Plants that assemble heavy units need to move each one from station to station without a forklift driver. We build automation for their maintenance teams and need a driverless, low roller-deck vehicle with a fixture pallet. It carries the unit, turns on the spot, and passes pallet and unit to a station at either end, unattended. People share the aisles, so ISO 3691-4 applies. Fitters work from above; there are no pits.

The stations exist. Their rollers run in two lines 382 mm apart, the first within 80 mm of the bumper. Each station can raise a sprung 40 mm pin from the floor, 285 mm inside the bumper and 165 mm right of the centreline as the vehicle faces the station, true to 10 mm.

The unit's seats lie 594 mm apart: two at 600 mm above the floor, and two long ones at 744 mm with landings at 764 mm. It has four holes for 40 mm pins. Paint flakes spoil it, so the pallet may not be painted.

We cut, fold, weld, machine, print and coat in house, and buy castings, forgings, mouldings, extrusions, rubber, gears and circuit boards nearby.

| Item | Target or limit |
|---|---|
| Volume | 60 a year |
| Load | 1,500 kg, centre up to 120 mm off the centreline |
| Parking bay | 2,100 x 1,400 mm |
| Aisle for a full turn | 2.5 m |
| Transfer height | 300 mm |
| Empty mass with pallet | 650 kg at most |
| Laden travel | 40 m/min or more |
| Transfer speed | 10 m/min or more |
| Laden stop | within 0.5 m |
| Floor | 15 mm dips, 2% slopes |
| Supply and shift | 48 V, 8 h, moving half the time |
| Build cost | €35,000; special tooling €5,000 in all |

# The design

**What the floor and the load ask**

I plan on 530 kg for the vehicle, 58 kg of it ballast, and 110 kg for the pallet, so 2,140 kg laden. Rolling at 2.5% takes 525 N, a 2% slope 420 N, and a start at 0.25 m/s² 535 N. That is 1,480 N, or 74 N m at each of two 200 mm drive wheels.

The harder case is the hand-off. For a moment the whole laden pallet, 1,610 kg, can stand on the last roller shaft, 791 mm from the middle, with the load 120 mm off centre.

**Six wheels that all touch the floor**

Turning in a 2.5 m aisle points to two drive wheels at mid-length and casters at the corners. The usual way is to spring the drive wheels in a rigid frame. To pass 740 N at a friction of 0.4, each spring must press with 1,850 N. The bare vehicle weighs 5,200 N, so the four casters would share only 1,500 N, and rigidly mounted casters rock on a dip.

Instead, each drive wheel shares a rocker with a near caster, and the two far casters share a cross beam. Six wheels, counting each twin-wheel caster as one, then stand on three pivots. The wheel is 320 mm from its pivot and the caster 380 mm, so the wheel takes 54% of the pivot's load: about 3.7 kN laden. It grips with 1,480 N, twice the need; with the load 120 mm off centre the lighter wheel still has about 1,040 N. The grip grows with the load. Rubber buffers allow 3.3° each way, or 18 mm at the wheel. A 15 mm dip under one wheel turns its rocker by 1.2°.

**Handing 1.5 t over the end**

Free rockers would let the frame tip, since the load passes well beyond their pivots at 320 mm. Powered feet at both ends would hold it, but need more actuators and floor clearance. Three hydraulic locking cylinders join the rockers and the beam to the chassis at standstill.

Locked, the frame stands on all six wheels. The centre of gravity reaches 1,610 x 791 / 2,140 = 595 mm, and a caster that trails inward stands at 660 mm. Without ballast it would reach 612 mm. Twelve steel plates in four packs, screwed to the side walls behind the skirts, weigh 58 kg. They are centred on mid-length, since the empty bays lie towards the far end. The offset load puts 1,766 N m on the beam, or 9.3 kN at its lock's 190 mm arm. A rocker lock sees up to 22 kN, when its caster trails outward. Each holds 25 kN. One caster carries at most about 1,310 kg of its 1,500 kg standing rating, when both at that end trail sideways.

The drive wheels are then nearly unloaded and cannot resist the conveyor's 1.6 kN thrust. A steel socket with a 60 mm bore takes the station's 40 mm pin, with 10 mm of play all round.

**Drives under a 300 mm transfer height**

Each wheel has a 750 W motor of 2.4 N m and a 40:1 planetary gearbox. At 0.9 efficiency that gives 86 N m against the 74 needed. At 3,000 rpm the wheel turns at 75 rpm, or 47 m/min. Motor and gearbox lie in line with the axle and end 29 mm short of the centreline, so both sets fit across the body.

The wheel overhangs its outer bearing by 56 mm, which loads that bearing with 4.8 x 99 / 43 = 11.1 kN when the load is off centre. Two 6208 bearings, rated 32.5 kN, in a turned steel housing take this for (32.5 / 11.1)³ = 25 million turns, or 5,600 hours at 75 rpm, and a splined shaft with play keeps it out of the gearbox.

**Rollers that let the battery out**

Six shafts at 316.5 mm pitch keep at least four under the 1,400 mm pallet when it is aboard. Full-width 76 mm rollers would leave 240 mm between them, and the 260 mm battery could not rise. Short rollers on 32 mm shafts leave 12 mm on each side of it.

The pallet loads a bearing with 11.5 kN at worst. At a 50.5 mm lever that bends the shaft's waist with about 580 N m, or 180 MPa in C45. Its fatigue, at the waist and under the pressed-on rollers, is still to be worked out. The self-aligning roller bearings are rated 44 kN static.

Six motorised shafts would each need a drive and a brake. The cost aim settles on one 60 N m gearmotor and chain loops. At 4% drag and 0.2 m/s² the laden pallet takes about 950 N, or 36 N m. At 50 rpm the rollers give 11.9 m/min.

**Holding the pallet without a clamp**

The braked rollers hold the pallet: at a friction of 0.15 it stays put up to 1.5 m/s², and emergency stops follow a ramp of 1.2. On a level floor with oily rollers, at 0.10, it slides 57 mm of the roughly 100 mm before the near stop, or meets the far one, about 10 mm away, with less than 5 J. A steel pawl with a polyurethane cushion stands at each end. The cushion faces away from the pivot, so the pawl swings down without pushing the pallet.

**Sixty a year without press tools**

Pressed covers or cast frames would use up the tooling allowance, so most of the structure is laser-cut, folded and welded. A solid 12 mm base plate would weigh nearly 200 kg. A 3 mm floor with two 8 mm webs gives depth instead, and openings lighten the empty bays.

The chassis is S235, with S355 behind the load stops; rockers and beam are S355. Fascias, corner decks, skirts, side walls and rails serve both ends or sides when turned round. Seats for bearings and pivots are drilled from one jig after welding, and shims bring the rollers level. Bearing and pivot blocks are milled from aluminium, which needs no pattern.

The pallet is bare 304 stainless, its beams folded from 4 mm sheet. Painted steel is cheaper but would shed flakes. Acetal pads carry the unit.

**Seeing people, and wiring what moves**

Two safety scanners hang in opposite corners, in a slot 46 mm high. Each sees 270°, so together they cover all sides. Sensing edges run round the body, and two stop buttons sit on sloping corners.

Cables follow the webs through grommets. Motor leads arch above each motor for slack, and a tie bridge holds the leads that cross the electrical plate. Drip trays cover that plate under the roller slots.

**Built and opened from above**

The chassis is welded and coated first. Rockers and beam are lowered in with their wheels, then gearboxes and motors slide outward from the middle bay. Electrics, roller shafts, chains, ballast, rails, battery and covers follow.

For service, the centre lid comes off with eight screws. The 42 kg battery has two bars for a hoist. A hand-held 24 V pack frees the brakes and locks of a dead vehicle.

**Check against the brief**

- Load: carried in travel by calculation; the hand-off is to be tested. The casters trail 40 mm and the beam's cheeks, 15 mm thick, stand 35 mm apart, so one cheek takes 1.64 times a caster's load. Where that cheek is 87 mm deep, this gives 19.9 kN x 240 mm / 18,750 mm³ = 255 MPa, and beside the pivot shaft, where it is 106 mm deep, 19.9 kN x 390 mm / 28,000 mm³ = 277 MPa, against a yield of 355. The section through the shaft's hole and the cheeks' fatigue must be worked out before release. Cheeks of 10 mm would reach 349 and 380 MPa, the second past yield. The added thickness lies inward, as the last bearing seats leave the webs no room for wider notches. Without ballast the tipping margin would be 48 mm, and each 10 kg that vehicle and pallet fall short of 640 kg takes 3 mm. At 640 kg, 1,610 x 791 / 2,140 = 595 mm leaves 65 mm. Rollers that pull a pallet in, with 1.6 kN at 260 mm above the station's pin, take 1,600 x 260 / 21,000 = 20 mm of that; the other 45 mm are to be proved by a tilt test.
- Parking bay: met, 1,840 x 1,232 mm over the bumpers.
- Full turn: met, 2.2 m.
- Transfer height: met, 300 mm, set with shims.
- Mass: with ballast the pieces add up to about 637 kg of the 650 allowed. To be weighed; a vehicle that comes out much lighter needs more ballast than the packs hold.
- Travel: met by calculation, 47 m/min. With ballast each drive wheel needs 74 N m of its 86.
- Transfer: met by calculation, 11.9 m/min.
- Stop: 0.39 m at 0.8 m/s², which leaves 0.11 m, or 0.14 s, for reaction time. A slower reaction needs a steeper ramp. To be tested.
- Floor: met by calculation for both dips and slopes.
- Supply and shift: 48 V, met. On the level, with ballast, 525 N at 0.785 m/s and 75% efficiency is 550 W; half the time, with about 110 W of controls, that averages 385 W, or 3.1 kWh of the battery's 3.84. To be tested.
- ISO 3691-4: to be assessed.
- Unpainted pallet: met. The pins are blackened steel and need oil.
- Unit's seats: met as drawn, 594 mm apart, at 600 and 744 mm with landings at 764 mm. The four pins measure 40 mm, but the brief doesn't place their holes; please send those places.
- Station rollers: met as drawn. The runners lie 382 mm apart, and the pallet bridges the gap of up to 209 mm.
- Station pin: not met. A pin 10 mm off its place takes up all the socket's play and leaves none for the vehicle's own stopping error. The bore must grow by twice that error, once measured, though the vehicle then shifts further under the conveyor's thrust. If the error passes 4 mm, a pin against the bore's wall no longer covers the 12 mm sensor in the socket's roof, which then needs a longer range.
- Work from above: met for assembly. A caster's screws go in from below, so changing one means lifting out its rocker or the beam.
- Volume: not shown. No sheet part needs a press tool, but the shop hours for 60 a year have yet to be added up.
- Cost and tooling: not costed. Folded sheet, repeated pieces and the single conveyor motor serve them.

Two more weak spots remain. On oily rollers, after a power loss or an emergency stop down a slope, the pallet can strike a stop with more than the cushion's 35 J. The near stop must therefore reach to 10 mm from the pallet, with a longer pawl whose swing has to be worked out. From one stop to the other the pallet then slides 20 mm. At a friction of 0.10 down a 2% slope it slows 1.2 - 0.98 + 0.20 = 0.42 m/s² less than the vehicle, and strikes with 1,610 x 0.42 x 0.02 = 14 J; even at 1 m/s² that would be 32 J. An off-centre hand-off may also mark the stainless runners: 12.5 kN on one roller presses with about 500 MPa, and 304 starts to yield at about 370. They need a harder stainless steel.

The model that follows still lacks a wider socket bore, a longer near stop and harder runners. Please hold its release until all three are in and the open strength sums for the beam's cheeks and the roller shafts are done.

design.py (build123d, millimetres) builds the pieces and their assembly, and ends with product, the parts list, where each made piece names the folder of its shop programs. Its other words: bodies: what moves as one, the first standing still; joins: how the copies of a body hold; joints: a tree, each at 0 in the pose drawn; stops: copies that meet at the end of a range; loops: pins that close a linkage; couples: gears, screws, belts and cables; rolls: how it runs on the floor; cables: drawn only; order: each copy with the way it comes from, and how far; show: about six seconds of the product at work; along: threaded on before the wire is fixed; carries: the load of its use; yearly: how many are made in a year; spec: the ratings, loads, sizes and flows of such a product; drives: what moves each axis; tools: tool points with their payload. Part 1 of 4:

FILE: design.py
"""Two-way roller-deck AGV with its fixture pallet. x across, y along (the near end is negative), z up."""
from functools import cache
from math import asin, atan2, cos, hypot, radians, sin, sqrt, tan

from build123d import *


# Body
HALF_W, HALF_L, CORNER = 590, 885, 50
SKIN = 2
DECK, HOOD, MID_DECK = 260, 272, 282
SLOT_LOW, SLOT_HIGH = 133, 179
WAIST_X, WAIST_Y = 552, 270
HOOD_RAMP = (600, 630)
FACET_FOLD, FACET_END, FACET_ANGLE, FACET_DROP = 79, 35.5, 37, 32
CORNER_R = 8
SHOULDER_Z, SHOULDER_IN, SKIRT_TOP = 88, 20, 160
EDGE_Z, EDGE_H, END_EDGE, SIDE_EDGE = 66, 43, (1196, 35), (1768, 26)
END_EDGE_SCREWS, SIDE_EDGE_SCREWS, END_LEAD, SIDE_LEAD = (-480, -160, 160, 480), (-780, -260, 260, 780), 330, -700
END_SKIRT_SCREWS, SIDE_SKIRT_SCREWS, SKIRT_SCREW_Z = (-380, 0, 380), (-560, 0, 560), 150
LIGHT_X, LIGHT_Z, LIGHT_L, LIGHT_H, LIGHT_PITCH = 417, 221, 155, 20, 184
SOUNDER_Z = 210
PULL_X, PULL_L, PULL_W, PULL_PITCH = 430, 88, 56, 74
PULL_INNER, PULL_OUTER, PULL_HOOD = 335, 723, 828
RESET_AT = (475, 652)
RADIO_AT, RADIO_PITCH, RADIO_LEAD = (466, -80), 112, (560, 690)
PANEL_AT, ISOLATOR_AT, SERVICE_AT = (-420, 0), (-478, 222), (-420, -200)
PHOTOCELL_AT = (-127, -697)
GAP_CELL_AT = (185, -868)  # it sees a runner while the pallet overhangs that end
LID_PULLS = [(0, -560), (0, 560)]
RAIL_IN, RAIL_OUT, RAIL_TOP, RAIL_T = 226, 292, 312, 3
DECK_SEAM, CLINCH_HOLE = 635, 5.4
COVER_GAP, COVER_HOLE, COVER_WASHER = 2, 7.5, (12, 1)  # a cover floats 1.75 each way under its screws' washers
DECK_IN = RAIL_OUT + 4
INNER_ROW, OUTER_ROW, TAB_ROW = 210, 308, 512  # screw rows
MID_SCREWS, END_SCREWS = (-600, -270, 270, 600), (670, 860)
WAIST_SCREWS, CORNER_SCREWS = (-150, 150), (400, 550)

# Chassis
CLEARANCE, FLOOR_T = 30, 3
PAN = CLEARANCE + FLOOR_T
WALL_X, WALL_Y, WALL_CUT, WALL_T, WALL_TOP, WALL_JOINT = 535, 822, 88, 4, 245, 700
LIFTING_EYES, EYE_D = [(-600, 218), (600, 218)], 24  # in each side wall, for 0.75 t shackles, to lift the empty vehicle or tow it
WEB_X, WEB_T, WEB_TOP = 237, 8, 215
BEAM_NOTCH, BEAM_NOTCH_R, BEAM_STOP = 62, 8, 99  # the notch's floor stops the caster beam just past its buffers, short of the chain and the rails
BAR_W, BAR_T, BAR_END = 35, 12, 640
PARTITIONS, PARTITION_T, PARTITION_TOP = (-110, 110, 530.5, -582), 3, 215
SILL_W, SILL_T = 120, 12
BALLAST, BALLAST_STACK, BALLAST_AT, BALLAST_SCREWS = (640, 80, 12), 3, (370, 78), [(-120, 22), (0, 22), (120, 22)]  # packs on the side walls, behind the skirts
TENON, TENON_PLAY, WEB_TENONS, PARTITION_TENONS = (40, 2.5), 0.4, (-700, -230, 230, 700), (-160, 160)  # webs and partitions stand in slots of the floor
DRILL_WAY = (16, 12)  # room for drill and tap under the holes that are made after welding
APRON_SLOT, SIDE_APRON, END_APRON = (290, 28), (-510, -170, 170, 510), (-320, 0, 320)
# A station raises a sprung pin of 40 from the floor into the socket at its end of the vehicle, which may stand 10 off its place
DOCK_AT, DOCK_D, DOCK_H, DOCK_SPIGOT, DOCK_BORE, DOCK_DEPTH = (-165, -635), 76, 28, 70, 60, 18
SHELF_W, SHELF_T, SHELF_TOP, SHELF_LEG = 76, 3, DECK - 12, 45
LANE_X, MOTOR_LANE_X, LANE_Z, LANE_D = 190, 70, 175, 56
END_WAY, LOCK_WAY, SERVICE_WAY, RESET_WAY = (-782, 100), (-470, 70), (SERVICE_AT[1], 150), (-RESET_AT[1], 208)
WAY_D, WEB_WAYS = 44, [END_WAY, LOCK_WAY, SERVICE_WAY, (170, 170), (232, 107), (450, 170), (-END_WAY[0], END_WAY[1])]
END_WAYS, SIDE_WAYS = [(-360, 208), (360, 208), (END_LEAD, 76)], [(450, 208), RESET_WAY]

# Running gear
WHEEL_D, WHEEL_W, TRACK, CORE_D, TYRE_GRIP = 200, 60, 900, 160, 0.08
LIP_D, LIP_T, RIM_BORE, RING_T, RING_PCD, RING_THREAD = 168, 4, 132, 3, 146, 9
AXLE_Z = WHEEL_D / 2
CASTER_X, CASTER_Y, CASTER_D, CASTER_W, CASTER_H, TRAIL, CASTER_WELL = 410, 700, 100, 38, 160, 40, 212
TWIN_PITCH, TREAD_EDGE = CASTER_W + 1, 5
CASTER_HOLES, CASTER_PLATE = (105, 80), (150, 120, 12)
PIVOT_Y, PIVOT_X, PIVOT_BODY, JOURNAL, BUSH_D, BUSH_FLANGE = -320, 395, 170, 30, 38, (50, 5)
PIVOT_BLOCK_T, PIVOT_BOLTS, PIVOT_FOOT, PIVOT_DOWEL = 30, 82, 24, (7.97, 8.03)
SWING, BUFFER_ARM, BEAM_BUFFER_ARM, BUFFER_H, BUFFER_SEAT = 3.3, 120, 90, 20, 5
CHEEK_T, CHEEK_X, CHEEK_R, BEAM_T, BEAM_GAP, BEAM_BLEND = 10, (335, 400), 12, 15, 20, 50
LOCK_Y, LOCK_LOW, LOCK_HIGH, LOCK_PIN, LOCK_STROKE = -540, 66, 210, 18, 30
LOCK_RIB, LOCK_LUG = (50, 8), (56, 55)
LOCK_FORK, BEAM_LOCK_X, BEAM_FACE = CHEEK_X[1] + CHEEK_T - CHEEK_X[0], -190, CASTER_Y - BEAM_GAP / 2 - BEAM_T
HOUSING_X, HOUSING_L, HOUSING_D, HOUSING_FLANGE = 323, 89, 100, 146
GEAR_PCD, GEAR_PILOT, GEAR_SHAFT, GEAR_L, MOTOR_PCD = 130, 80, 22, 122, 90
SPLINES, SPLINE_BORE, SPLINE_D, SPLINE_W = 6, 21, 25, 5  # ISO 14, 6 x 21 x 25
FLANK_PLAY, ROOT_PLAY = 0.15, 0.3  # off the gearbox's shaft, which centres on its flanks and lets the laden axle tilt
HUB_BEARING, HUB_SEATS, HUB_BORE, HUB_SLIDE, HUB_FLOAT = (40, 80, 18), (19, 62), 79.98, 80.02, 0.2  # 6208 C3: the outer one is pressed in, the inner one slides in H7
WHEEL_PCD, WHEEL_PILOT, WHEEL_FACE, WHEEL_WEB = 76, 50, 104, 14
WHEEL_RATIO = 40

# Conveyor
ROLLER_D, ROLLER_W, ROLLER_X, ROLLER_Z = 76, 50, 191, 262
CHAIN_PITCH, CHAIN_H, TEETH = 12.7, 11.8, 16  # ISO 606 08B-1
CHAIN_SLACK, CHAIN_SIDES = 2, (-1, 1, -1, 1, -1)
ROLLER_PITCH = 25 * CHAIN_PITCH - CHAIN_SLACK / 2
STATIONS = [(k - 2.5) * ROLLER_PITCH for k in range(6)]
SHAFT_D, ROLLER_SEAT, SHAFT_COLLAR, SHAFT_END, WAIST_BLEND, COLLAR_BLEND = 32, 36, 31, 284, 20, 1
ROLLER_OVERHANG, ROLLER_LIP = 6, 4  # the roller overhangs the inner edge of its seat, and its lip stops on the outer one
ROLL_BEARING, BLOCK_X, BLOCK_T, BLOCK_BOLTS, BLOCK_FOOT, BLOCK_HALF = (25, 52, 23), 230, 25, 92, 18, 58
SHIM_T = 2  # chosen from 1 to 3 for each block, to bring the rollers level
SPROCKET_X, SPROCKET_L, TOOTH_X, KEY_X = 256, 25, 277.4, 270
SHOE_AT, SHOE, SHOE_R, SHOE_TOP, SHOE_SCREWS = 110, (44, 20), 50, 19, 22
TENSIONER, TENSIONER_SCREWS, TENSIONER_THREAD, SHOE_LIFT = (84, 6), 64, 14, 28  # the lift takes up one link of wear
MOTOR_SPAN, MOTOR_SLOPE, TAKE_UP = 16 * CHAIN_PITCH, 45, 5  # the gearmotor slides 5 each way along its chain
GEARMOTOR_Y = STATIONS[0] + MOTOR_SPAN * cos(radians(MOTOR_SLOPE))
GEARMOTOR_Z = ROLLER_Z - MOTOR_SPAN * sin(radians(MOTOR_SLOPE))
STOP_X, STOP_Y, STOP_Z, STOP_W, STOP_LOW, STOP_TOP = 80, -850, 298, 60, 185, 314
PAWL_W, PAWL_REACH, PAWL_RISE, PAWL_TAIL, PAWL_ARM, PAWL_SWING, STROKE = 30, 96.5, 20, 10, 76, 19, 25.4
CUSHION, CUSHION_STUD = (30, 25), 10  # the tip of the pawl; it faces away from the pivot, so it swings down without pushing the pallet
STOP_BOLTS = [(s * 22.75, z) for s in (-1, 1) for z in (209, 239)]
RAM_X, RAM_Z, RAM_HOLE = STOP_X, STOP_Z - PAWL_ARM, 26
DOUBLER_T, DOUBLER_LOW, DOUBLER_TOP, HEEL_TOP, DOUBLER_SLOPE = 12, 127, 248, 256, (130, 172)
BRACE, BRACE_WALL, BRACE_X, BRACE_Z = (30, 50), 4, 62, 158
GUARD = (880, 59)

# Scanners, hung upside down in two opposite corners
BRACKET, BRACKET_Z, BRACKET_SINK, SCANNER_BOLTS = (112, 56, 25), 210, 20.5, 50  # the scanner's axis stands 2 outside both walls
BRACKET_BOLTS, BRACKET_DOWELS, DOWEL_SEAT = [(-48, 12), (48, 12)], [(-48, -14), (48, -14)], 5.97
DOWEL_SLOT = (7.3, 6.3)  # the first dowel places the bracket on the wall, and the second levels it in this slot

# Battery and electrics
BATTERY_Y, BATTERY = ROLLER_PITCH, (310, 260, 238)
STRAP_X = 182
STRAP_BOLTS = [(s * STRAP_X, BATTERY_Y + t * 18) for s in (-1, 1) for t in (-1, 1)]
CONTACT_Y, CONTACT_X, CONTACT_PITCH, INSULATOR_PITCH, INSULATOR_LIFT = 492, 55, 66, 244, 10
PLATE_Y, PLATE, PLATE_Z, PLATE_BOLTS = -350, (430, 450, 6), PAN + 15, (400, 420)
DEVICES = {  # name: (x, y, width, length, height)
    "Left drive": (20, -215, 44, 130, 105), "Right drive": (85, -215, 44, 130, 105), "Conveyor drive": (150, -215, 44, 130, 105),
    "Contactor": (150, -365, 60, 60, 70), "Fuse holder": (150, -490, 60, 90, 45), "Converter": (55, -460, 98, 160, 40), "Branch fuses": (55, -330, 98, 30, 45),
    "Computer": (-105, -215, 150, 130, 60), "Safety controller": (-140, -375, 90, 100, 110), "Network switch": (-45, -375, 44, 100, 85)}
SOCKET_ROWS = {"Converter": 2, "Computer": 2, "Safety controller": 3}
STUDS = {"Contactor": [(-14, -10), (14, -10)], "Fuse holder": [(-16, 0), (-16, -28), (16, 0), (16, -28)], "Branch fuses": [(40, 0), (20, 0)]}
PLUGS = {"Contactor": [(0, 16)], "Fuse holder": [(0, 32)], "Branch fuses": [(-38, 0), (-18, 0), (2, 0)]}
BRIDGE_Y, BRIDGE_X, BRIDGE_W, BRIDGE_TOP = -300, 190, 16, 182
BAY_Y, DRIP_HALF, DRIP_X, DRIP_Z, DRIP_SCREWS = (PARTITIONS[0] + PARTITIONS[3]) / 2, 232, 148, 211, [(y, 198) for y in (-180, 0, 180)]
BOARD_PLUGS = {"J1": (-60, 34), "J2": (-60, -34), "J3": (58, -21), "J4": (58, 21), "J6": (30, 41)}
LIGHT_BOARD, LIGHT_PLUG, BOARD_T, STANDOFF = (LIGHT_PITCH + 10, 26), -78, 1.6, 12
BOX_AT, BOX_PITCH = (-148, -766), 122
BOARD_AT, BOARD, BOARD_HOLES = (-100, -510), (150, 100), (140, 90)

# Pallet
PALLET_W, PALLET_NEAR, PALLET_FAR, PALLET_LOW, PALLET_TOP, PALLET_T = 720, -655, 745, 320, 460, 4
WINDOW_X, WINDOW_NEAR, WINDOW_FAR = 187, -470, 680
FAR_BEAM_LOW, CORNER_SEAM, CORNER_TAB = 345, 4, 40
RUNNER_W, RUNNER_T, RUNNER_X = 50, 12, 191  # 5 clear of each guide strip
RUNNER_NOSE, RUNNER_RISE, RUNNER_RAMP = (12, 60), 4, 15
STRIKE, UPRIGHT_T = (40, 10), 3
GUIDE, GUIDE_Z, GUIDE_SCREWS, GUIDE_SINK = (860, 20, 5), 299, (-390, -130, 130, 390), 0.3
RIDE = ROLLER_Z + ROLLER_D / 2
FOOT_T, CAP_T, PAD_T = 8, 8, 10
FOOT_RIM = 13  # the feet are open inside their uprights
SHORT_AT, SHORT, SHORT_TOP, SHORT_BOLTS = (297, -557), (130, 130), 600, (80, 160)
TALL_AT, TALL, TALL_TOP, TALL_BOLTS = (297, 220), (96, 560), 744, (64, 590)
SHORT_PIN, TALL_PIN, REST_Y, REST_PITCH = (24, 0), (0, -170), 90, 110
CHEEK_PAD, CHEEK_PAD_SCREWS = (500, 70), (-200, 0, 200)
POST_AT, POST, POST_T, POST_TOP = (255, 704), 60, 3, 635
BUMP_X, BUMP_Z, BUMP, BUMP_PITCH = 268, 383, (125, 80, 65), 60
TAG_X, TAG, TAG_PITCH = 156, (90, 88, 30), 66
FACE_HOLES = [(-103, 384, 38), (32, 385, 14), (75, 385, 20), (-14, 340, 12), (-106, 334, 8), (-28, 431, 8), (83, 340, 8), (337, 339, 9), (-337, 339, 9)]

# ISO metric screws: pitch, clearance hole, cap head, key
PITCH = {3: 0.5, 4: 0.7, 5: 0.8, 6: 1, 8: 1.25, 10: 1.5, 12: 1.75}
CLEAR = {3: 3.4, 4: 4.5, 5: 5.5, 6: 6.6, 8: 9, 10: 11, 12: 13.5}
HEAD = {3: 5.5, 4: 7, 5: 8.5, 6: 10, 8: 13, 10: 16}
KEY = {3: 2.5, 4: 3, 5: 4, 6: 5, 8: 6, 10: 8}

SIDES = (1, -1)
BASE = (Align.CENTER, Align.CENTER, Align.MIN)
HUNG = (Align.CENTER, Align.CENTER, Align.MAX)
UP, DOWN, RIGHT, LEFT, FAR, NEAR = (0, 0, 1), (0, 0, -1), (1, 0, 0), (-1, 0, 0), (0, 1, 0), (0, -1, 0)
HOME, ABOUT = Location(), Rot(0, 0, 180)
ROOT2 = sqrt(2)


def at(x, y, z, up=UP, across=None):
    """A place whose own z points along up and whose own x points along across."""
    return Plane((x, y, z), across or (FAR if abs(up[0]) > 0.9 else RIGHT), up).location


def grid(w, h, x=0, y=0):
    return [(x + s * w / 2, y + t * h / 2) for s in SIDES for t in SIDES]


def ring(d, count, start=0):
    return [(d / 2 * cos(radians(start + 360 * k / count)), d / 2 * sin(radians(start + 360 * k / count))) for k in range(count)]


def mirrored(half):
    """The whole outline from its half at positive x."""
    return half + [(-x, y) for x, y in reversed(half)]


def shape(corners, radius=0):
    """A face through corners, with these rounded."""
    if sum(a[0] * b[1] - a[1] * b[0] for a, b in zip(corners, corners[1:] + corners[:1])) < 0:
        corners = corners[::-1]
    with BuildSketch() as sketch:
        Polygon(*corners, align=None)
        if radius:
            fillet(sketch.vertices(), radius)
    return sketch.sketch


def octagon(x, y, cut):
    return shape(mirrored([(x - cut, -y), (x, cut - y), (x, y - cut), (x - cut, y)]))


def runs(corners, t, radii):
    """The flats and bends of a sheet whose mid-line has these corners: each as its left and its right side, and the corners at its ends."""
    points = [Vector(*c) for c in corners]
    ways = [(b - a).normalized() for a, b in zip(points, points[1:])]
    radii = radii if isinstance(radii, list) else [radii] * len(corners)
    side = lambda p, way, s: p + Vector(-way.Y, way.X) * (s * t / 2)
    out, start = [], points[0]
    for k in range(1, len(points)):
        a, b = ways[k - 1], ways[min(k, len(ways) - 1)]
        half, r = radians(a.get_angle(b)) / 2, radii[min(k - 1, len(radii) - 1)] + t / 2
        end, after = points[k] - a * (r * tan(half)), points[k] + b * (r * tan(half))
        out.append(([[side(p, a, s) for p in (start, end)] for s in SIDES], k - 1, k))
        if half > 1e-4:
            crown = points[k] + (b - a).normalized() * (r / cos(half) - r)
            out.append(([[side(end, a, s), side(crown, (a + b).normalized(), s), side(after, b, s)] for s in SIDES], k, k))
        start = after
    return out


def band(sides):
    """The face between the left and right sides of flats and bends that follow each other."""
    edges = [Edge.make_line(*p) if len(p) == 2 else Edge.make_three_point_arc(*p) for pair in sides for p in pair]
    face = Face(Wire(edges + [Edge.make_line(sides[k][0][k], sides[k][1][k]) for k in (0, -1)]))
    return face if face.normal_at().Z > 0 else -face


def bent(corners, t, radii):
    """Section of a bent sheet from the corners of its mid-line and its inside radii."""
    return band([sides for sides, _, _ in runs(corners, t, radii)])


def mitred(corners, t, radius, halves):
    """A bent flange along z, cut square to the sheet, with its half length at each corner."""
    solids = []
    for (left, right), i, k in runs(corners, t, radius):
        a, b = Vector(0, 0, halves[i]), Vector(0, 0, halves[k])
        if len(left) == 2:
            solids.append(Solid.extrude(Face(Wire.make_polygon([left[0] - a, left[1] - b, left[1] + b, left[0] + a])), right[0] - left[0]))
        else:
            solids.append(Solid.extrude(Pos(-a) * band([(left, right)]), a * 2))
    return solids[0].fuse(*solids[1:]).clean()


def turned(outline):
    """A solid of revolution about z from (radius, z) or (radius, z, chamfer) corners."""
    corners = []
    for before, here, after in zip(outline[-1:] + outline, outline, outline[1:] + outline[:1]):
        p = Vector(*here[:2])
        corners += [p + (Vector(*q[:2]) - p).normalized() * here[2] for q in (before, after)] if len(here) > 2 else [p]
    with BuildPart() as part:
        with BuildSketch(Plane.XZ):
            add(shape([(p.X, p.Y) for p in corners]))
        revolve(axis=Axis.Z)
    return part.part


def blind_thread(d, depth):
    """What a blind tapped hole takes away under z = 0: the thread, and its core hole three pitches deeper."""
    core, floor = (d - PITCH[d]) / 2, -depth - 3 * PITCH[d]
    return turned([(0, 0), (d / 2, 0), (d / 2, -depth), (core, -depth), (core, floor), (0, floor - 0.6 * core)])


def holes(points, d):
    with BuildSketch() as sketch:
        with Locations(*points):
            Circle(d / 2)
    return sketch.sketch


# Covers
FACET_LEG = FACET_FOLD * ROOT2 + SKIN
BEND_LEG = CORNER + 4.2
PULL_CUT = (62, 40)


def pull_holes(x, y):
    with BuildSketch() as sketch:
        with Locations((x, y)):
            RectangleRounded(*PULL_CUT, 4)
            with GridLocations(PULL_PITCH, 0, 2, 1):
                Circle(CLEAR[4] / 2)
    return sketch.sketch


@cache
def make_fascia():
    w, l, c = HALF_W - SKIN / 2, HALF_L - SKIN / 2, CORNER - SKIN / 2 * (2 - ROOT2)
    plan = mirrored([(WAIST_X + COVER_GAP, -WAIST_Y - 1), (w, -WAIST_Y - 1), (w, c - l), (w - c, -l)])
    top = RAIL_TOP + 10
    with BuildPart() as part:
        with BuildSketch(Plane.XY.offset(SLOT_HIGH)):
            add(bent(plan, SKIN, [2] + [CORNER_R] * 4 + [2]))
        extrude(amount=RAIL_TOP - SLOT_HIGH)
        for s, deck in ((1, DECK), (-1, HOOD)):
            with BuildSketch(Plane.XZ.offset(HALF_L - BEND_LEG)):
                add(shape([(s * x, z) for x, z in [(0, top), (0, MID_DECK), (RAIL_IN, MID_DECK), (RAIL_IN, RAIL_TOP - 3), (RAIL_IN + 3, RAIL_TOP + 0.01), (RAIL_OUT - 3, RAIL_TOP + 0.01),
                                                   (RAIL_OUT, RAIL_TOP - 3), (RAIL_OUT, deck), (HALF_W - FACET_LEG, deck), (HALF_W - BEND_LEG, deck - FACET_DROP), (HALF_W + 1, deck - FACET_DROP), (HALF_W + 1, top)]]))
            extrude(amount=BEND_LEG + 1, mode=Mode.SUBTRACT)
            with BuildSketch(Plane.YZ):
                ramp = [(-HOOD_RAMP[0], DECK), (-HOOD_RAMP[1], HOOD)] if deck == HOOD else []
                add(shape([(0, top), (0, DECK), *ramp, (FACET_LEG - HALF_L, deck), (BEND_LEG - HALF_L, deck - FACET_DROP), (BEND_LEG - HALF_L, top)]))
            extrude(amount=s * (HALF_W + 1), mode=Mode.SUBTRACT)
        with BuildSketch(Plane.XZ.offset(HALF_L)):
            with Locations((LIGHT_X, LIGHT_Z), (-LIGHT_X, LIGHT_Z)):
                RectangleRounded(LIGHT_L, LIGHT_H, 8)
                with GridLocations(LIGHT_PITCH, 0, 2, 1):
                    Circle(2.1)
            with Locations((0, SOUNDER_Z)):
                SlotOverall(24, 10, rotation=90)
        extrude(amount=-SKIN, mode=Mode.SUBTRACT)
    return part.part


def facet_frame(s, deck):
    """At the near corner on side s: x runs inward along the diagonal, y is up."""
    return at(s * (HALF_W - SKIN), SKIN - HALF_L, deck - SKIN / 2, (s, 1, 0) if s > 0 else (1, -1, 0), (-s, 1, 0))


def facet(s, deck):
    fall = lambda d: (d, (d - FACET_FOLD) * tan(radians(FACET_ANGLE)))
    corners = [(FACET_FOLD + 10, 0), (FACET_FOLD, 0), fall(FACET_END + 2.5), fall(FACET_END)]
    return facet_frame(s, deck) * mitred(corners, SKIN, 2, [FACET_FOLD - 1.6, FACET_FOLD - 1.6, FACET_END + 1.7, FACET_END - 4.5])


def corner_outline(s, start):
    x, y, leg = HALF_W - SKIN, SKIN - HALF_L, (FACET_FOLD + 1.2) * ROOT2
    return shape([(s * a, b) for a, b in [(DECK_IN, -start), (x, -start), (x, y + leg), (x - leg, y), (DECK_IN, y)]])


def corner_screws(s):
    return [(s * TAB_ROW, -y) for y in CORNER_SCREWS] + [(s * OUTER_ROW, -y) for y in CORNER_SCREWS]


FACET_MID = (FACET_FOLD + FACET_END) / 2
STOP_BUTTON = facet_frame(1, DECK) * at(FACET_MID, (FACET_MID - FACET_FOLD) * tan(radians(FACET_ANGLE)), 0, (-sin(radians(FACET_ANGLE)), cos(radians(FACET_ANGLE)), 0), UP) * Pos(0, 0, SKIN / 2)


@cache
def make_corner_deck():
    with BuildPart() as part:
        with BuildSketch(Plane.XY.offset(DECK)):
            add(corner_outline(1, WAIST_Y + SKIN + 2))
            add(holes(corner_screws(1), COVER_HOLE), mode=Mode.SUBTRACT)
            add(holes([(RESET_AT[0], -RESET_AT[1])], 12.2), mode=Mode.SUBTRACT)
            for y in (PULL_INNER, PULL_OUTER):
                add(pull_holes(PULL_X, -y), mode=Mode.SUBTRACT)
        extrude(amount=-SKIN)
        add(facet(1, DECK))
        with Locations(STOP_BUTTON):
            Cylinder(22.4 / 2, 10, mode=Mode.SUBTRACT)  # IEC 60947-5-1 hole for a 22 mm button
    return part.part


def hood(lead):
    """The raised corner deck over a scanner."""
    ramp = [(-WAIST_Y - SKIN - 2, DECK - 1), (-HOOD_RAMP[0], DECK - 1), (-HOOD_RAMP[1], HOOD - 1), (-HOOD_RAMP[1] - 20, HOOD - 1)]
    with BuildPart() as part:
        with BuildSketch(Plane.YZ.offset(-DECK_IN)):
            add(bent(ramp, SKIN, 2))
        extrude(amount=DECK_IN + SKIN - HALF_W)
        with BuildSketch(Plane.XY.offset(HOOD)):
            add(corner_outline(-1, HOOD_RAMP[1] + 10))
        extrude(amount=-SKIN)
        add(facet(-1, HOOD))
        with BuildSketch(Plane.XY.offset(HOOD)):
            add(holes(corner_screws(-1), COVER_HOLE))
            for y in (PULL_INNER, PULL_HOOD):
                add(pull_holes(-PULL_X, -y))
            if lead:
                add(holes([(-RADIO_LEAD[0], -RADIO_LEAD[1])], 12))
        extrude(amount=-20, mode=Mode.SUBTRACT)
    return part.part


@cache
def make_near_hood():
    return hood(False)


@cache
def make_far_hood():
    return hood(True)


def waist_screws(s):
    return [(s * x, y) for x in (TAB_ROW, OUTER_ROW) for y in WAIST_SCREWS]


def waist(s, openings):
    with BuildPart() as part:
        with BuildSketch(Plane.XZ):
            add(bent([(s * DECK_IN, DECK - 1), (s * (WAIST_X - 1), DECK - 1), (s * (WAIST_X - 1), SLOT_HIGH)], SKIN, 2))
        extrude(amount=WAIST_Y + SKIN + 2 - COVER_GAP, both=True)
        with BuildSketch(Plane.XY.offset(DECK)):
            add(holes(waist_screws(s), COVER_HOLE))
            add(openings)
        extrude(amount=-SKIN, mode=Mode.SUBTRACT)
    return part.part


RADIO_SCREWS = [(RADIO_AT[0], RADIO_AT[1] + s * RADIO_PITCH / 2) for s in SIDES]
PANEL_SCREWS = [(PANEL_AT[0], PANEL_AT[1] + s * 76) for s in SIDES]
ISOLATOR_D, ISOLATOR_KNOB, ISOLATOR_PITCH, ISOLATOR_DEPTH, ISOLATOR_STUDS = 46, 42, 58, 40, [(0, -12), (0, 12)]
ISOLATOR_SCREWS = [(ISOLATOR_AT[0] + s * ISOLATOR_PITCH / 2, ISOLATOR_AT[1]) for s in SIDES]


@cache
def make_right_waist():
    return waist(1, holes(RADIO_SCREWS, CLEAR[4]))


@cache
def make_left_waist():
    with BuildSketch() as openings:
        with Locations(PANEL_AT):
            RectangleRounded(92, 132, 2)
        add(holes(PANEL_SCREWS, CLEAR[4]))
        add(holes([ISOLATOR_AT], ISOLATOR_KNOB + 8))
        add(holes([SERVICE_AT], 22.4))
    return waist(-1, openings.sketch)


def centre_deck(start, end, screws):
    with BuildSketch() as sketch:
        with Locations((0, (start + end) / 2)):
            RectangleRounded(2 * (RAIL_IN - GUIDE[2] - COVER_GAP), end - start, 2)
        with Locations(*[(s * (ROLLER_X + 22), y) for s in SIDES for y in STATIONS if start < y < end]):
            RectangleRounded(2 * ROLLER_W, ROLLER_D - 2, 3, mode=Mode.SUBTRACT)
        add(holes([(s * INNER_ROW, y) for s in SIDES for y in screws], COVER_HOLE), mode=Mode.SUBTRACT)
    return sketch.sketch


@cache
def make_middle_deck():
    """The lid over the battery, the motors and the electrical plate."""
    with BuildPart() as part:
        with BuildSketch():
            add(centre_deck(COVER_GAP / 2 - DECK_SEAM, DECK_SEAM - COVER_GAP / 2, MID_SCREWS))
            for x, y in LID_PULLS:
                add(pull_holes(x, y), mode=Mode.SUBTRACT)
        extrude(amount=SKIN)
    return part.part


@cache
def make_end_deck():
    with BuildPart() as part:
        with BuildSketch():
            add(centre_deck(SKIN + COVER_GAP - HALF_L, -DECK_SEAM - COVER_GAP / 2, [-y for y in END_SCREWS]))
            with Locations((STOP_X, -HALF_L)):
                RectangleRounded(STOP_W + 2 * COVER_GAP, 2 * (HALF_L - WALL_Y + 3), 2, mode=Mode.SUBTRACT)
            add(holes([PHOTOCELL_AT, GAP_CELL_AT], 12.2), mode=Mode.SUBTRACT)
        extrude(amount=SKIN)
    return part.part


RAIL_STATIONS = [STATIONS[k] for k in (0, 2, 3, 5)]
INNER_NUTS = [(INNER_ROW, y) for y in MID_SCREWS] + [(INNER_ROW, s * y) for s in SIDES for y in END_SCREWS]
OUTER_NUTS = [(OUTER_ROW, y) for y in WAIST_SCREWS] + [(OUTER_ROW, s * y) for s in SIDES for y in CORNER_SCREWS]
BLOCK_MID, GUIDE_Y = BLOCK_X + BLOCK_T / 2, GUIDE[0] / 2 + 1


@cache
def make_rail():
    """The hat section over bearings and chains; its flanges carry the decks."""
    h = RAIL_T / 2
    inner, outer = MID_DECK - SKIN - h, DECK - SKIN - h
    with BuildPart() as part:
        with BuildSketch(Plane.XZ):
            add(bent([(INNER_ROW - 9, inner), (RAIL_IN + h, inner), (RAIL_IN + h, RAIL_TOP - h), (RAIL_OUT - h, RAIL_TOP - h), (RAIL_OUT - h, outer), (OUTER_ROW + 10, outer)], RAIL_T, 3))
        extrude(amount=HALF_L - SKIN - COVER_GAP, both=True)
        with Locations(*[(RAIL_IN - 20, y, MID_DECK + 5) for y in STATIONS]):
            Box(50, ROLLER_D + 8, 20, align=HUNG, mode=Mode.SUBTRACT)
        with BuildSketch(Plane.XY.offset(RAIL_TOP)):
            add(holes([(BLOCK_MID, y) for y in RAIL_STATIONS], CLEAR[5]))
            add(holes(INNER_NUTS + OUTER_NUTS, CLINCH_HOLE))
        extrude(amount=-70, mode=Mode.SUBTRACT)
        with BuildSketch(Plane.YZ.offset(RAIL_IN)):
            add(holes([(s * GUIDE_Y + y, GUIDE_Z) for s in SIDES for y in GUIDE_SCREWS], 3))
        extrude(amount=RAIL_T, mode=Mode.SUBTRACT)
    return part.part


@cache
def make_guide_strip():
    """The pallet's runner slides along it."""
    with BuildPart() as part:
        add(plate(GUIDE[:2], GUIDE[2], 6))
        with Locations(*[(y, 0, GUIDE[2]) for y in GUIDE_SCREWS]):
            CounterSinkHole(CLEAR[3] / 2, SUNK * 1.5 + GUIDE_SINK, counter_sink_angle=90)
    return part.part


MITRE = ROOT2 - 1
LEDGE_Z = SLOT_LOW - SKIN / 2
LEDGE_IN = SHOULDER_IN + 3.5


def shoulder(half, start):
    """Leg, sloping shoulder and the start of the ledge of a skirt; x runs inward from the outer face, y is up."""
    corners = [(1, CLEARANCE), (1, SHOULDER_Z), (1 + SHOULDER_IN, LEDGE_Z), (start, LEDGE_Z)]
    low, high = half - 1.4, half - LEDGE_IN * MITRE - 0.3
    return mitred(corners, SKIN, 2, [low, low, high, high])


def upstand(depth, half):
    """The flange that lies against the chassis wall, at that depth from the outer face."""
    return mitred([(depth - 12, LEDGE_Z), (depth - 1, LEDGE_Z), (depth - 1, SKIRT_TOP)], SKIN, 2, [half] * 3)


LEDGE_SPLIT = [(WALL_X + 4, WALL_Y - WALL_CUT + 1.7), (HALF_W - LEDGE_IN, HALF_L - CORNER - LEDGE_IN * MITRE)]


@cache
def make_side_skirt():
    (x0, y0), (x1, y1) = LEDGE_SPLIT
    face = at(HALF_W, 0, 0, FAR, LEFT)
    with BuildPart() as part:
        with BuildSketch(Plane.XY.offset(SLOT_LOW)):
            add(shape([(x0, 0.3 - y0), (x1, 0.3 - y1), (x1, y1 - 0.3), (x0, y0 - 0.3)]))
        extrude(amount=-SKIN)
        add(face * shoulder(HALF_L - CORNER, LEDGE_IN + 0.001))
        add(face * upstand(HALF_W - WALL_X, y0 - 0.3))
        with BuildSketch(Plane.YZ):
            add(holes([(y, SKIRT_SCREW_Z) for y in SIDE_SKIRT_SCREWS] + [(y, EDGE_Z) for y in SIDE_EDGE_SCREWS], CLEAR[4]))
            add(holes([(SIDE_LEAD, EDGE_Z)], 12))
        extrude(amount=HALF_W, mode=Mode.SUBTRACT)
    return part.part


@cache
def make_end_skirt():
    (x0, y0), (x1, y1) = LEDGE_SPLIT
    inner, outer = WALL_X - WALL_CUT + 1.7, HALF_W - CORNER - LEDGE_IN * MITRE
    face = at(0, -HALF_L, 0, RIGHT, FAR)
    with BuildPart() as part:
        with BuildSketch(Plane.XY.offset(SLOT_LOW)):
            add(shape(mirrored([(inner, -WALL_Y - 4), (x0, -y0 - 0.3), (x1 - 0.2, -y1 - 0.2), (outer, LEDGE_IN - HALF_L)])))
        extrude(amount=-SKIN)
        add(face * shoulder(HALF_W - CORNER, LEDGE_IN + 0.001))
        add(face * upstand(HALF_L - WALL_Y, inner - 10))
        for s in SIDES:
            add(at(s * (HALF_W - CORNER / 2), CORNER / 2 - HALF_L, 0, (1, s, 0), (-s, 1, 0)) * shoulder(CORNER / ROOT2, LEDGE_IN + 3))
        with BuildSketch(Plane.XZ):
            add(holes([(x, SKIRT_SCREW_Z) for x in END_SKIRT_SCREWS] + [(x, EDGE_Z) for x in END_EDGE_SCREWS], CLEAR[4]))
            add(holes([(END_LEAD, EDGE_Z)], 12))
        extrude(amount=HALF_L, mode=Mode.SUBTRACT)
    return part.part


@cache
def make_lens():
    with BuildPart() as part:
        with BuildSketch():
            RectangleRounded(LIGHT_L + 12, LIGHT_H + 10, 3)
        extrude(amount=-3)
        with BuildSketch():
            RectangleRounded(LIGHT_L - 0.6, LIGHT_H - 0.6, 7.7)
        extrude(amount=4)
    return part.part


@cache
def make_light_board():
    return plate(LIGHT_BOARD, BOARD_T, 2, ([(s * LIGHT_PITCH / 2, 0) for s in SIDES], 3.2))


# Pallet
BEAM_NEAR, BEAM_FAR = PALLET_NEAR + PALLET_T, PALLET_FAR - PALLET_T


def foot_bolts(pitch, x=0, y=0):
    return [(x + k * pitch[0] / 2, y + s * pitch[1] / 2) for s in SIDES for k in (-1, 0, 1)]


def side_beam(s):
    h = PALLET_T / 2
    with BuildPart() as part:
        with BuildSketch(Plane.XZ.offset(-BEAM_NEAR)):
            add(bent([(s * x, z) for x, z in [(WINDOW_X + h, RIDE + RUNNER_T), (WINDOW_X + h, PALLET_TOP - h), (PALLET_W / 2 - h, PALLET_TOP - h), (PALLET_W / 2 - h, PALLET_LOW)]], PALLET_T, 5))
        extrude(amount=BEAM_NEAR - BEAM_FAR)
        with Locations((s * PALLET_W / 2, BEAM_NEAR, PALLET_LOW + CORNER_TAB)):  # the outer leg is welded to the face plate by a tab, and stops short of it above
            Box(2 * (PALLET_T + 6), 2 * CORNER_SEAM, PALLET_TOP - PALLET_LOW, align=BASE, mode=Mode.SUBTRACT)
        with BuildSketch(Plane.XY.offset(PALLET_TOP)):
            add(holes(foot_bolts(SHORT_BOLTS, s * SHORT_AT[0], SHORT_AT[1]) + foot_bolts(TALL_BOLTS, s * TALL_AT[0], TALL_AT[1]), CLEAR[8]))
        extrude(amount=-PALLET_T, mode=Mode.SUBTRACT)
    return part.part


@cache
def make_right_beam():
    return side_beam(1)


@cache
def make_left_beam():
    return side_beam(-1)


def cross_beam(width, low):
    h = PALLET_T / 2
    with BuildPart() as part:
        with BuildSketch(Plane.YZ):
            add(bent([(0, PALLET_TOP - h), (width - h, PALLET_TOP - h), (width - h, low)], PALLET_T, 5))
        extrude(amount=WINDOW_X, both=True)
    return part.part


@cache
def make_near_beam():
    return cross_beam(WINDOW_NEAR - BEAM_NEAR, PALLET_LOW)


@cache
def make_far_beam():
    return cross_beam(BEAM_FAR - WINDOW_FAR, FAR_BEAM_LOW)


BUMP_SCREWS = [(s * BUMP_X + t * BUMP_PITCH / 2, BUMP_Z) for s in SIDES for t in SIDES]
TAG_SCREWS = [(TAG_X, BUMP_Z + s * TAG_PITCH / 2) for s in SIDES]


def end_plate():
    with BuildSketch() as sketch:
        with Locations((0, (PALLET_LOW + PALLET_TOP) / 2)):
            RectangleRounded(PALLET_W, PALLET_TOP - PALLET_LOW, 9)
    return sketch.sketch


@cache
def make_face_plate():
    with BuildPart() as part:
        with BuildSketch():
            add(end_plate())
            for x, z, d in FACE_HOLES:
                add(holes([(x, z)], d + 0.5), mode=Mode.SUBTRACT)
            add(holes(BUMP_SCREWS, CLEAR[8]) + holes(TAG_SCREWS, 4), mode=Mode.SUBTRACT)
        extrude(amount=PALLET_T)
    return part.part


@cache
def make_back_plate():
    with BuildPart() as part:
        extrude(end_plate(), amount=PALLET_T)
    return part.part


RUNNER_HALF = (PALLET_FAR - PALLET_NEAR) / 2


def runner_blank():
    x, y, (narrow, along) = RUNNER_W / 2, RUNNER_HALF, RUNNER_NOSE
    with BuildPart() as part:
        extrude(shape([(-x, -y), (x - narrow, -y), (x, along - y), (x, y - along), (x - narrow, y), (-x, y)]), amount=RUNNER_T)
    return part.part


@cache
def make_runner():
    """Its ends narrow, to find the guides from 10 off line, and rise, to climb onto a roller."""
    with BuildPart() as part:
        add(runner_blank())
        with BuildSketch(Plane.YZ):
            for s in SIDES:
                add(shape([(s * (RUNNER_HALF - RUNNER_RISE / tan(radians(RUNNER_RAMP))), 0), (s * RUNNER_HALF, 0), (s * RUNNER_HALF, RUNNER_RISE)]))
        extrude(amount=RUNNER_W, both=True, mode=Mode.SUBTRACT)
    return part.part


@cache
def make_strike_bar():
    """It backs an end plate where the load stop meets it."""
    with BuildPart() as part:
        Box(2 * WINDOW_X, *STRIKE, align=BASE)
    return part.part


def upright_height(top):
    return top - PAD_T - CAP_T - PALLET_TOP - FOOT_T


def box_tube(size, wall, height):
    with BuildPart() as part:
        with BuildSketch():
            RectangleRounded(*size, 2 * wall)
            RectangleRounded(size[0] - 2 * wall, size[1] - 2 * wall, wall, mode=Mode.SUBTRACT)
        extrude(amount=height)
    return part.part


@cache
def make_short_upright():
    return box_tube(SHORT, UPRIGHT_T, upright_height(SHORT_TOP))


@cache
def make_tall_channel():
    x, back, y = TALL[0] / 2 - PALLET_T, (UPRIGHT_T - TALL[0]) / 2, (TALL[1] - UPRIGHT_T) / 2
    with BuildPart() as part:
        with BuildSketch():
            add(bent([(x, -y), (back, -y), (back, y), (x, y)], UPRIGHT_T, 5))
        extrude(amount=upright_height(TALL_TOP))
    return part.part


TALL_H = upright_height(TALL_TOP)
CHEEK_PAD_Z = (TALL_H - CHEEK_PAD[1]) / 2


@cache
def make_tall_side():
    return plate((TALL[1], TALL_H), PALLET_T, 2, ([(y, CHEEK_PAD_Z) for y in CHEEK_PAD_SCREWS], 4))


def plate(size, t, radius, *openings):
    """A flat plate with rounded corners; openings are (points, diameter)."""
    with BuildPart() as part:
        with BuildSketch():
            RectangleRounded(*size, radius)
            for points, d in openings:
                add(holes(points, d), mode=Mode.SUBTRACT)
        extrude(amount=t)
    return part.part


SHORT_PAD_SCREWS = [(-25, s * 38) for s in SIDES]
TALL_PAD_SCREWS = [(0, s * 240) for s in SIDES]
REST_SCREWS = [(0, REST_Y + s * REST_PITCH / 2) for s in SIDES]
PIN_HOLE, PIN_NUT = 12.5, (12, 18, 10.8)
SUNK = 2.24  # ISO 10642 head, in diameters


@cache
def make_short_foot():
    return plate((SHORT[0] + 4, SHORT_BOLTS[1] + 28), FOOT_T, 4, (foot_bolts(SHORT_BOLTS), CLEAR[8]), ([(0, 0)], SHORT[0] - 2 * FOOT_RIM))


@cache
def make_tall_foot():
    with BuildPart() as part:
        add(plate((TALL[0] + 4, TALL_BOLTS[1] + 28), FOOT_T, 4, (foot_bolts(TALL_BOLTS), CLEAR[8])))
        with BuildSketch():
            RectangleRounded(*[v - 2 * FOOT_RIM for v in TALL], 20)
        extrude(amount=FOOT_T, mode=Mode.SUBTRACT)
    return part.part


@cache
def make_short_cap():
    return plate(SHORT, CAP_T, 8, (SHORT_PAD_SCREWS, 6), ([SHORT_PIN], PIN_HOLE))


@cache
def make_tall_cap():
    return plate(TALL, CAP_T, 4, (TALL_PAD_SCREWS + REST_SCREWS, 6), ([TALL_PIN], PIN_HOLE), ([(0, -100), (0, -25), (0, 90), (0, 192)], 56))


def pad(size, sunk, *openings, screw=6):
    with BuildPart() as part:
        add(plate(size, PAD_T, 9, *openings))
        with Locations(*[(x, y, PAD_T) for x, y in sunk]):
            CounterSinkHole(CLEAR[screw] / 2, SUNK * screw / 2, counter_sink_angle=90)
    return part.part


@cache
def make_short_pad():
    return pad([v + 4 for v in SHORT], SHORT_PAD_SCREWS, ([SHORT_PIN], 41))


@cache
def make_tall_pad():
    return pad([v + 4 for v in TALL], TALL_PAD_SCREWS, ([TALL_PIN], 41), (REST_SCREWS, CLEAR[6]))


@cache
def make_cheek_pad():
    return pad(CHEEK_PAD, [(y, 0) for y in CHEEK_PAD_SCREWS], screw=4)


REST_H = 20


@cache
def make_rest():
    with BuildPart() as part:
        add(plate((70, REST_PITCH + 50), REST_H, 9))
        with Locations(*[(0, s * REST_PITCH / 2, REST_H) for s in SIDES]):
            CounterSinkHole(CLEAR[6] / 2, SUNK * 3, counter_sink_angle=90)
    return part.part


PIN_D, PIN_H, PIN_NOSE = 40, 56, 14
PIN_STUD, PIN_RELIEF, PIN_ROOT, PIN_BAR = 20, 3, 9.4, (24, 8.2)


@cache
def make_locating_pin():
    with BuildPart() as part:
        add(turned([(0, -PIN_STUD), (6, -PIN_STUD, 1.2), (6, -PIN_RELIEF), (PIN_ROOT / 2, -PIN_RELIEF), (PIN_ROOT / 2, 0), (PIN_D / 2, 0, 0.5), (PIN_D / 2, PIN_H - PIN_NOSE), (12, PIN_H), (0, PIN_H)]))
        with Locations(at(0, 0, PIN_BAR[0], RIGHT)):
            Cylinder(PIN_BAR[1] / 2, PIN_D + 2, mode=Mode.SUBTRACT)  # for a tommy bar
    return part.part


POST_H = POST_TOP - PALLET_TOP - PALLET_T


@cache
def make_post():
    return box_tube((POST, POST), POST_T, POST_H)


@cache
def make_post_cap():
    return plate((POST, POST), PALLET_T, 6, ([(0, 0)], 8.5))


# Chassis
WEB_END = WALL_Y - WALL_T
STOP_BACK = WEB_END - DOUBLER_T
SIDE_BAY = (WEB_X + WEB_T, WALL_X - WALL_T)
BEAM_Y = WEB_END - (WALL_X - WALL_T - PIVOT_X)
PIVOTS = [Pos(PIVOT_X, PIVOT_Y), Pos(-PIVOT_X, PIVOT_Y) * ABOUT, Pos(0, BEAM_Y) * Rot(0, 0, 90)]
PIVOT_SPAN = PIVOT_BODY / 2 + BUSH_FLANGE[1] + 0.2
PIVOT_SCREWS = grid(2 * PIVOT_SPAN + PIVOT_BLOCK_T, PIVOT_BOLTS)
PIVOT_DOWELS = [(s * (PIVOT_SPAN + PIVOT_BLOCK_T / 2), 0) for s in SIDES]
BUFFERS = [(s * (CHEEK_X[0] + CHEEK_T / 2), PIVOT_Y + t * BUFFER_ARM) for s in SIDES for t in SIDES] + [(s * BEAM_BUFFER_ARM, CASTER_Y - (BEAM_GAP + BEAM_T) / 2) for s in SIDES]
INSULATOR_SCREWS = [(s * INSULATOR_PITCH / 2, CONTACT_Y) for s in SIDES]
BOX_SCREWS = [(s * (BOX_AT[0] + t * BOX_PITCH / 2), s * BOX_AT[1]) for s in SIDES for t in SIDES]
GEAR_BOLTS, HOUSING_BOLTS = ring(GEAR_PCD, 4, 45), ring(GEAR_PCD, 2)
WING = at(WALL_CUT / 2 - WALL_X, WALL_CUT / 2 - WALL_Y, BRACKET_Z, (-1, -1, 0), (1, -1, 0))
RAM_SCREWS = [(RAM_X + s * 22, RAM_Z) for s in SIDES]
SOUNDER_SCREWS = [(s * 21, SOUNDER_Z) for s in SIDES]
BLOCK_SCREWS = [y + s * BLOCK_BOLTS / 2 for y in STATIONS for s in SIDES]
UP_SENSOR = (STOP_X, STOP_Z - 102)

@cache
def make_floor():
    with BuildPart() as part:
        with BuildSketch():
            add(octagon(HALF_W - SKIN, HALF_L - SKIN, CORNER - 0.8))
            add(holes(grid(2 * CASTER_X, 2 * CASTER_Y), CASTER_WELL), mode=Mode.SUBTRACT)
            with Locations(*[(s * (HOUSING_X + 87), 0) for s in SIDES]):  # wide enough to draw a wheel off its pilot
                RectangleRounded(216, 184, 12, mode=Mode.SUBTRACT)
            with Locations((0, CONTACT_Y)):
                RectangleRounded(216, 44, 6, mode=Mode.SUBTRACT)
            with Locations((0, BATTERY_Y)):
                RectangleRounded(270, 220, 30, mode=Mode.SUBTRACT)
            with Locations(*[(s * sum(SIDE_BAY) / 2, 345) for s in SIDES]):  # these two bays are empty
                RectangleRounded(250, 440, 40, mode=Mode.SUBTRACT)
            with Locations(*[(s * (WALL_X + HALF_W) / 2, y) for s in SIDES for y in SIDE_APRON]):
                SlotOverall(*APRON_SLOT, rotation=90, mode=Mode.SUBTRACT)
            with Locations(*[(x, s * (WALL_Y + HALF_L) / 2) for s in SIDES for x in END_APRON]):
                SlotOverall(*APRON_SLOT, mode=Mode.SUBTRACT)
            with Locations(*[(s * (WEB_X + WEB_T / 2), y) for s in SIDES for y in WEB_TENONS]):
                Rectangle(WEB_T + TENON_PLAY, TENON[0] + TENON_PLAY, mode=Mode.SUBTRACT)
            with Locations(*[(x, y) for x in PARTITION_TENONS for y in PARTITIONS]):
                Rectangle(TENON[0] + TENON_PLAY, PARTITION_T + TENON_PLAY, mode=Mode.SUBTRACT)
            with Locations(*PIVOTS), Locations(*PIVOT_SCREWS, *PIVOT_DOWELS):
                Circle(DRILL_WAY[0] / 2, mode=Mode.SUBTRACT)
            with Locations(HOME, ABOUT), Locations(DOCK_AT):
                Circle((DOCK_SPIGOT + TENON_PLAY) / 2, mode=Mode.SUBTRACT)
            add(holes(BUFFERS + STRAP_BOLTS + INSULATOR_SCREWS + BOX_SCREWS + grid(*PLATE_BOLTS, 0, PLATE_Y), 4), mode=Mode.SUBTRACT)
        extrude(amount=FLOOR_T)
    return part.part


@cache
def make_web():
    """A main beam, with an arch for the drive and a notch for the caster beam."""
    with BuildPart() as part:
        with BuildSketch():
            with Locations((0, (PAN + WEB_TOP) / 2)):
                Rectangle(2 * WEB_END, WEB_TOP - PAN)
            with Locations(*[(y, PAN - TENON[1] / 2) for y in WEB_TENONS]):
                Rectangle(*TENON)
            with Locations(*[(y, WEB_TOP) for y in BLOCK_SCREWS if abs(y) < WEB_END]):
                SlotOverall(2 * DRILL_WAY[1], DRILL_WAY[0], rotation=90, mode=Mode.SUBTRACT)
            with Locations((0, PAN)):
                RectangleRounded(124, 270, 10, mode=Mode.SUBTRACT)
            with Locations((CASTER_Y, WEB_TOP)):
                RectangleRounded(BEAM_NOTCH, 2 * (WEB_TOP - BEAM_STOP), BEAM_NOTCH_R, mode=Mode.SUBTRACT)
            add(holes(WEB_WAYS, WAY_D), mode=Mode.SUBTRACT)
            with Locations((350, 115)):
                SlotOverall(130, 80, mode=Mode.SUBTRACT)
            with Locations((GEARMOTOR_Y, GEARMOTOR_Z)):
                SlotCenterToCenter(2 * TAKE_UP, GEAR_PILOT + 0.5, rotation=-MOTOR_SLOPE, mode=Mode.SUBTRACT)
                with Locations(*GEAR_BOLTS):
                    SlotCenterToCenter(2 * TAKE_UP, CLEAR[8], rotation=-MOTOR_SLOPE, mode=Mode.SUBTRACT)
            add(holes([(BAY_Y + y, z) for y, z in DRIP_SCREWS], 4), mode=Mode.SUBTRACT)
        extrude(amount=WEB_T)
    return part.part


@cache
def make_partition():
    with BuildPart() as part:
        with BuildSketch():
            add(shape(mirrored([(WEB_X - 12, PAN), (WEB_X, PAN + 12), (WEB_X, PARTITION_TOP)])))
            with Locations(*[(x, PAN - TENON[1] / 2) for x in PARTITION_TENONS]):
                Rectangle(*TENON)
            add(holes([(s * x, LANE_Z) for s in SIDES for x in (LANE_X, MOTOR_LANE_X)], LANE_D), mode=Mode.SUBTRACT)
        extrude(amount=PARTITION_T)
    return part.part


@cache
def make_sill():
    inner, outer = WEB_X + WEB_T - PIVOT_X, WALL_X - WALL_T - PIVOT_X
    with BuildPart() as part:
        with BuildSketch():
            with Locations(((inner + outer) / 2, 0)):
                RectangleRounded(outer - inner, SILL_W, 8)
            add(holes(PIVOT_SCREWS, 10) + holes(PIVOT_DOWELS, PIVOT_DOWEL[0]), mode=Mode.SUBTRACT)
        extrude(amount=SILL_T)
    return part.part


@cache
def make_lock_rib():
    """Two of them carry a rocker lock's lugs from the web to the side wall; one carries the beam lock's, from the partition to the end wall."""
    return plate((SIDE_BAY[1] - SIDE_BAY[0], LOCK_RIB[0]), LOCK_RIB[1], 3)


@cache
def make_lock_lug():
    return plate(LOCK_LUG, CHEEK_T, 3, ([(0, LOCK_LOW - PAN - LOCK_LUG[1] / 2)], LOCK_PIN))


BEAM_RIB_X = BEAM_LOCK_X + LOCK_LUG[0] / 2
BEAM_LUG_X = (BEAM_RIB_X - WEB_X) / 2


@cache
def make_beam_lug():
    """Two of them carry the beam's lock, between the web and a rib."""
    return plate((WEB_X + BEAM_RIB_X, LOCK_LUG[1]), CHEEK_T, 3, ([(BEAM_LOCK_X - BEAM_LUG_X, LOCK_LOW - PAN - LOCK_LUG[1] / 2)], LOCK_PIN))


@cache
def make_dock_socket():
    """The station's pin holds the vehicle by it against the conveyor's thrust; a sensor in its roof sees the pin."""
    r, R, spigot = DOCK_BORE / 2, DOCK_D / 2, DOCK_SPIGOT / 2
    with BuildPart() as part:
        add(turned([(r, 0, 2), (spigot, 0, 0.5), (spigot, FLOOR_T), (R, FLOOR_T), (R, DOCK_H, 1), (0, DOCK_H), (0, DOCK_DEPTH), (r, DOCK_DEPTH)]))
        Cylinder(6, DOCK_H, align=BASE, mode=Mode.SUBTRACT)
    return part.part


@cache
def make_isolator_bracket():
    """It holds the isolator on the left side wall; the waist cover lifts off over the knob."""
    x, z = WALL_T + SHELF_T / 2 - WALL_X, SHELF_TOP - SHELF_T / 2
    with BuildPart() as part:
        with BuildSketch(Plane.XZ.offset(-ISOLATOR_AT[1])):
            add(bent([(x, z - SHELF_LEG), (x, z), (ISOLATOR_AT[0] + SHELF_W / 2, z)], SHELF_T, 3))
        extrude(amount=SHELF_W / 2, both=True)
        with BuildSketch(Plane.XY.offset(SHELF_TOP)):
            add(holes([ISOLATOR_AT], ISOLATOR_D + 1) + holes(ISOLATOR_SCREWS, 4))
        extrude(amount=-SHELF_T, mode=Mode.SUBTRACT)
    return part.part


TABS = [*WAIST_SCREWS, *[s * y for s in SIDES for y in CORNER_SCREWS]]


@cache
def make_side_wall():
    """Its tabs carry the side decks."""
    x, z = WALL_X - WALL_T / 2, DECK - SKIN - WALL_T / 2
    with BuildPart() as part:
        with BuildSketch(Plane.YZ.offset(WALL_X)):
            add(shape(mirrored([(WALL_JOINT, PAN), (WALL_JOINT, WALL_TOP)])))
            add(holes([(y, SKIRT_SCREW_Z) for y in SIDE_SKIRT_SCREWS], 4) + holes(SIDE_WAYS, WAY_D) + holes(LIFTING_EYES, EYE_D), mode=Mode.SUBTRACT)
            add(holes([(s * BALLAST_AT[0] + y, BALLAST_AT[1] + z) for s in SIDES for y, z in BALLAST_SCREWS], 5), mode=Mode.SUBTRACT)
            with Locations(*[(y, 88) for y in (-130, 130)]):
                SlotOverall(200, 64, mode=Mode.SUBTRACT)
        extrude(amount=-WALL_T)
        for y in TABS:
            with BuildSketch(Plane.XZ.offset(-y)):
                add(bent([(x, WALL_TOP - 5), (x, z), (TAB_ROW - 12, z)], WALL_T, 4))
            extrude(amount=20, both=True)
        with BuildSketch(Plane.XY.offset(DECK)):
            add(holes([(TAB_ROW, y) for y in TABS], 4))
        extrude(amount=-10, mode=Mode.SUBTRACT)
    return part.part


@cache
def make_end_wall():
    x, y, c = WALL_X - WALL_T / 2, WALL_Y - WALL_T / 2, WALL_CUT - WALL_T / 2 * (2 - ROOT2)
    with BuildPart() as part:
        with BuildSketch(Plane.XY.offset(PAN)):
            add(bent(mirrored([(x, -WALL_JOINT), (x, c - y), (x - c, -y)]), WALL_T, 4))
        extrude(amount=WALL_TOP - PAN)
        with Locations((STOP_X, -y, WALL_TOP)):
            Box(STOP_W + 12, WALL_T, HEEL_TOP - WALL_TOP, align=BASE)
        with BuildSketch(Plane.XZ.offset(WALL_Y)):
            for s in SIDES:
                add(shape([(s * a, z) for a, z in [(DOUBLER_SLOPE[0], DECK + 10), (DOUBLER_SLOPE[0], DOUBLER_TOP), (DOUBLER_SLOPE[1], WEB_TOP), (300, WEB_TOP), (300, DECK + 10)]], 6))
            add(holes(END_WAYS, WAY_D) + holes([(RAM_X, RAM_Z)], RAM_HOLE) + holes([(0, SOUNDER_Z), UP_SENSOR], 14))
            add(holes([(a, SKIRT_SCREW_Z) for a in END_SKIRT_SCREWS] + SOUNDER_SCREWS, 4))
            add(holes([(STOP_X + a, z) for a, z in STOP_BOLTS], CLEAR[8]))
        extrude(amount=-WALL_T, mode=Mode.SUBTRACT)
        with BuildSketch(Plane(WING)):
            add(holes(BRACKET_BOLTS, 4) + holes(BRACKET_DOWELS[:1], 6.03))
            with Locations(BRACKET_DOWELS[1]):
                SlotOverall(*DOWEL_SLOT)
        extrude(amount=-WALL_T, mode=Mode.SUBTRACT)
    return part.part


@cache
def make_doubler():
    """Welded to the end wall and both webs, it takes the conveyor's thrust from the load stop."""
    head, foot = DOUBLER_SLOPE
    with BuildPart() as part:
        with BuildSketch() as outline:
            add(shape([(-WEB_X, DOUBLER_LOW + 45), (-20, DOUBLER_LOW), (WEB_X, DOUBLER_LOW), (WEB_X, WEB_TOP), (foot, WEB_TOP), (head, DOUBLER_TOP), (-40, DOUBLER_TOP), (-165, WEB_TOP), (-WEB_X, WEB_TOP)]))
            fillet([v for v in outline.vertices() if abs(v.X - foot) < 0.01], 30)
            add(holes([(RAM_X, RAM_Z)], RAM_HOLE) + holes(RAM_SCREWS, 5) + holes([(STOP_X + x, z) for x, z in STOP_BOLTS] + [UP_SENSOR], 8), mode=Mode.SUBTRACT)
            add(holes([(0, SKIRT_SCREW_Z)], 12), mode=Mode.SUBTRACT)
            with Locations((0, SOUNDER_Z)):
                SlotOverall(56, 16, mode=Mode.SUBTRACT)
        extrude(amount=DOUBLER_T)
    return part.part


@cache
def make_stop_brace():
    """A closed section behind the doubler, which leads the load stop's twist into the web."""
    return box_tube(BRACE, BRACE_WALL, WEB_X - BRACE_X)


@cache
def make_chain_guard():
    """The roof of the scanner slot under the first chains."""
    return plate(GUARD, SKIN, 4)


@cache
def make_ballast_plate():
    """It keeps the vehicle from tipping while a laden pallet stands on its last roller."""
    return plate(BALLAST[:2], BALLAST[2], 8, (BALLAST_SCREWS, CLEAR[5]))
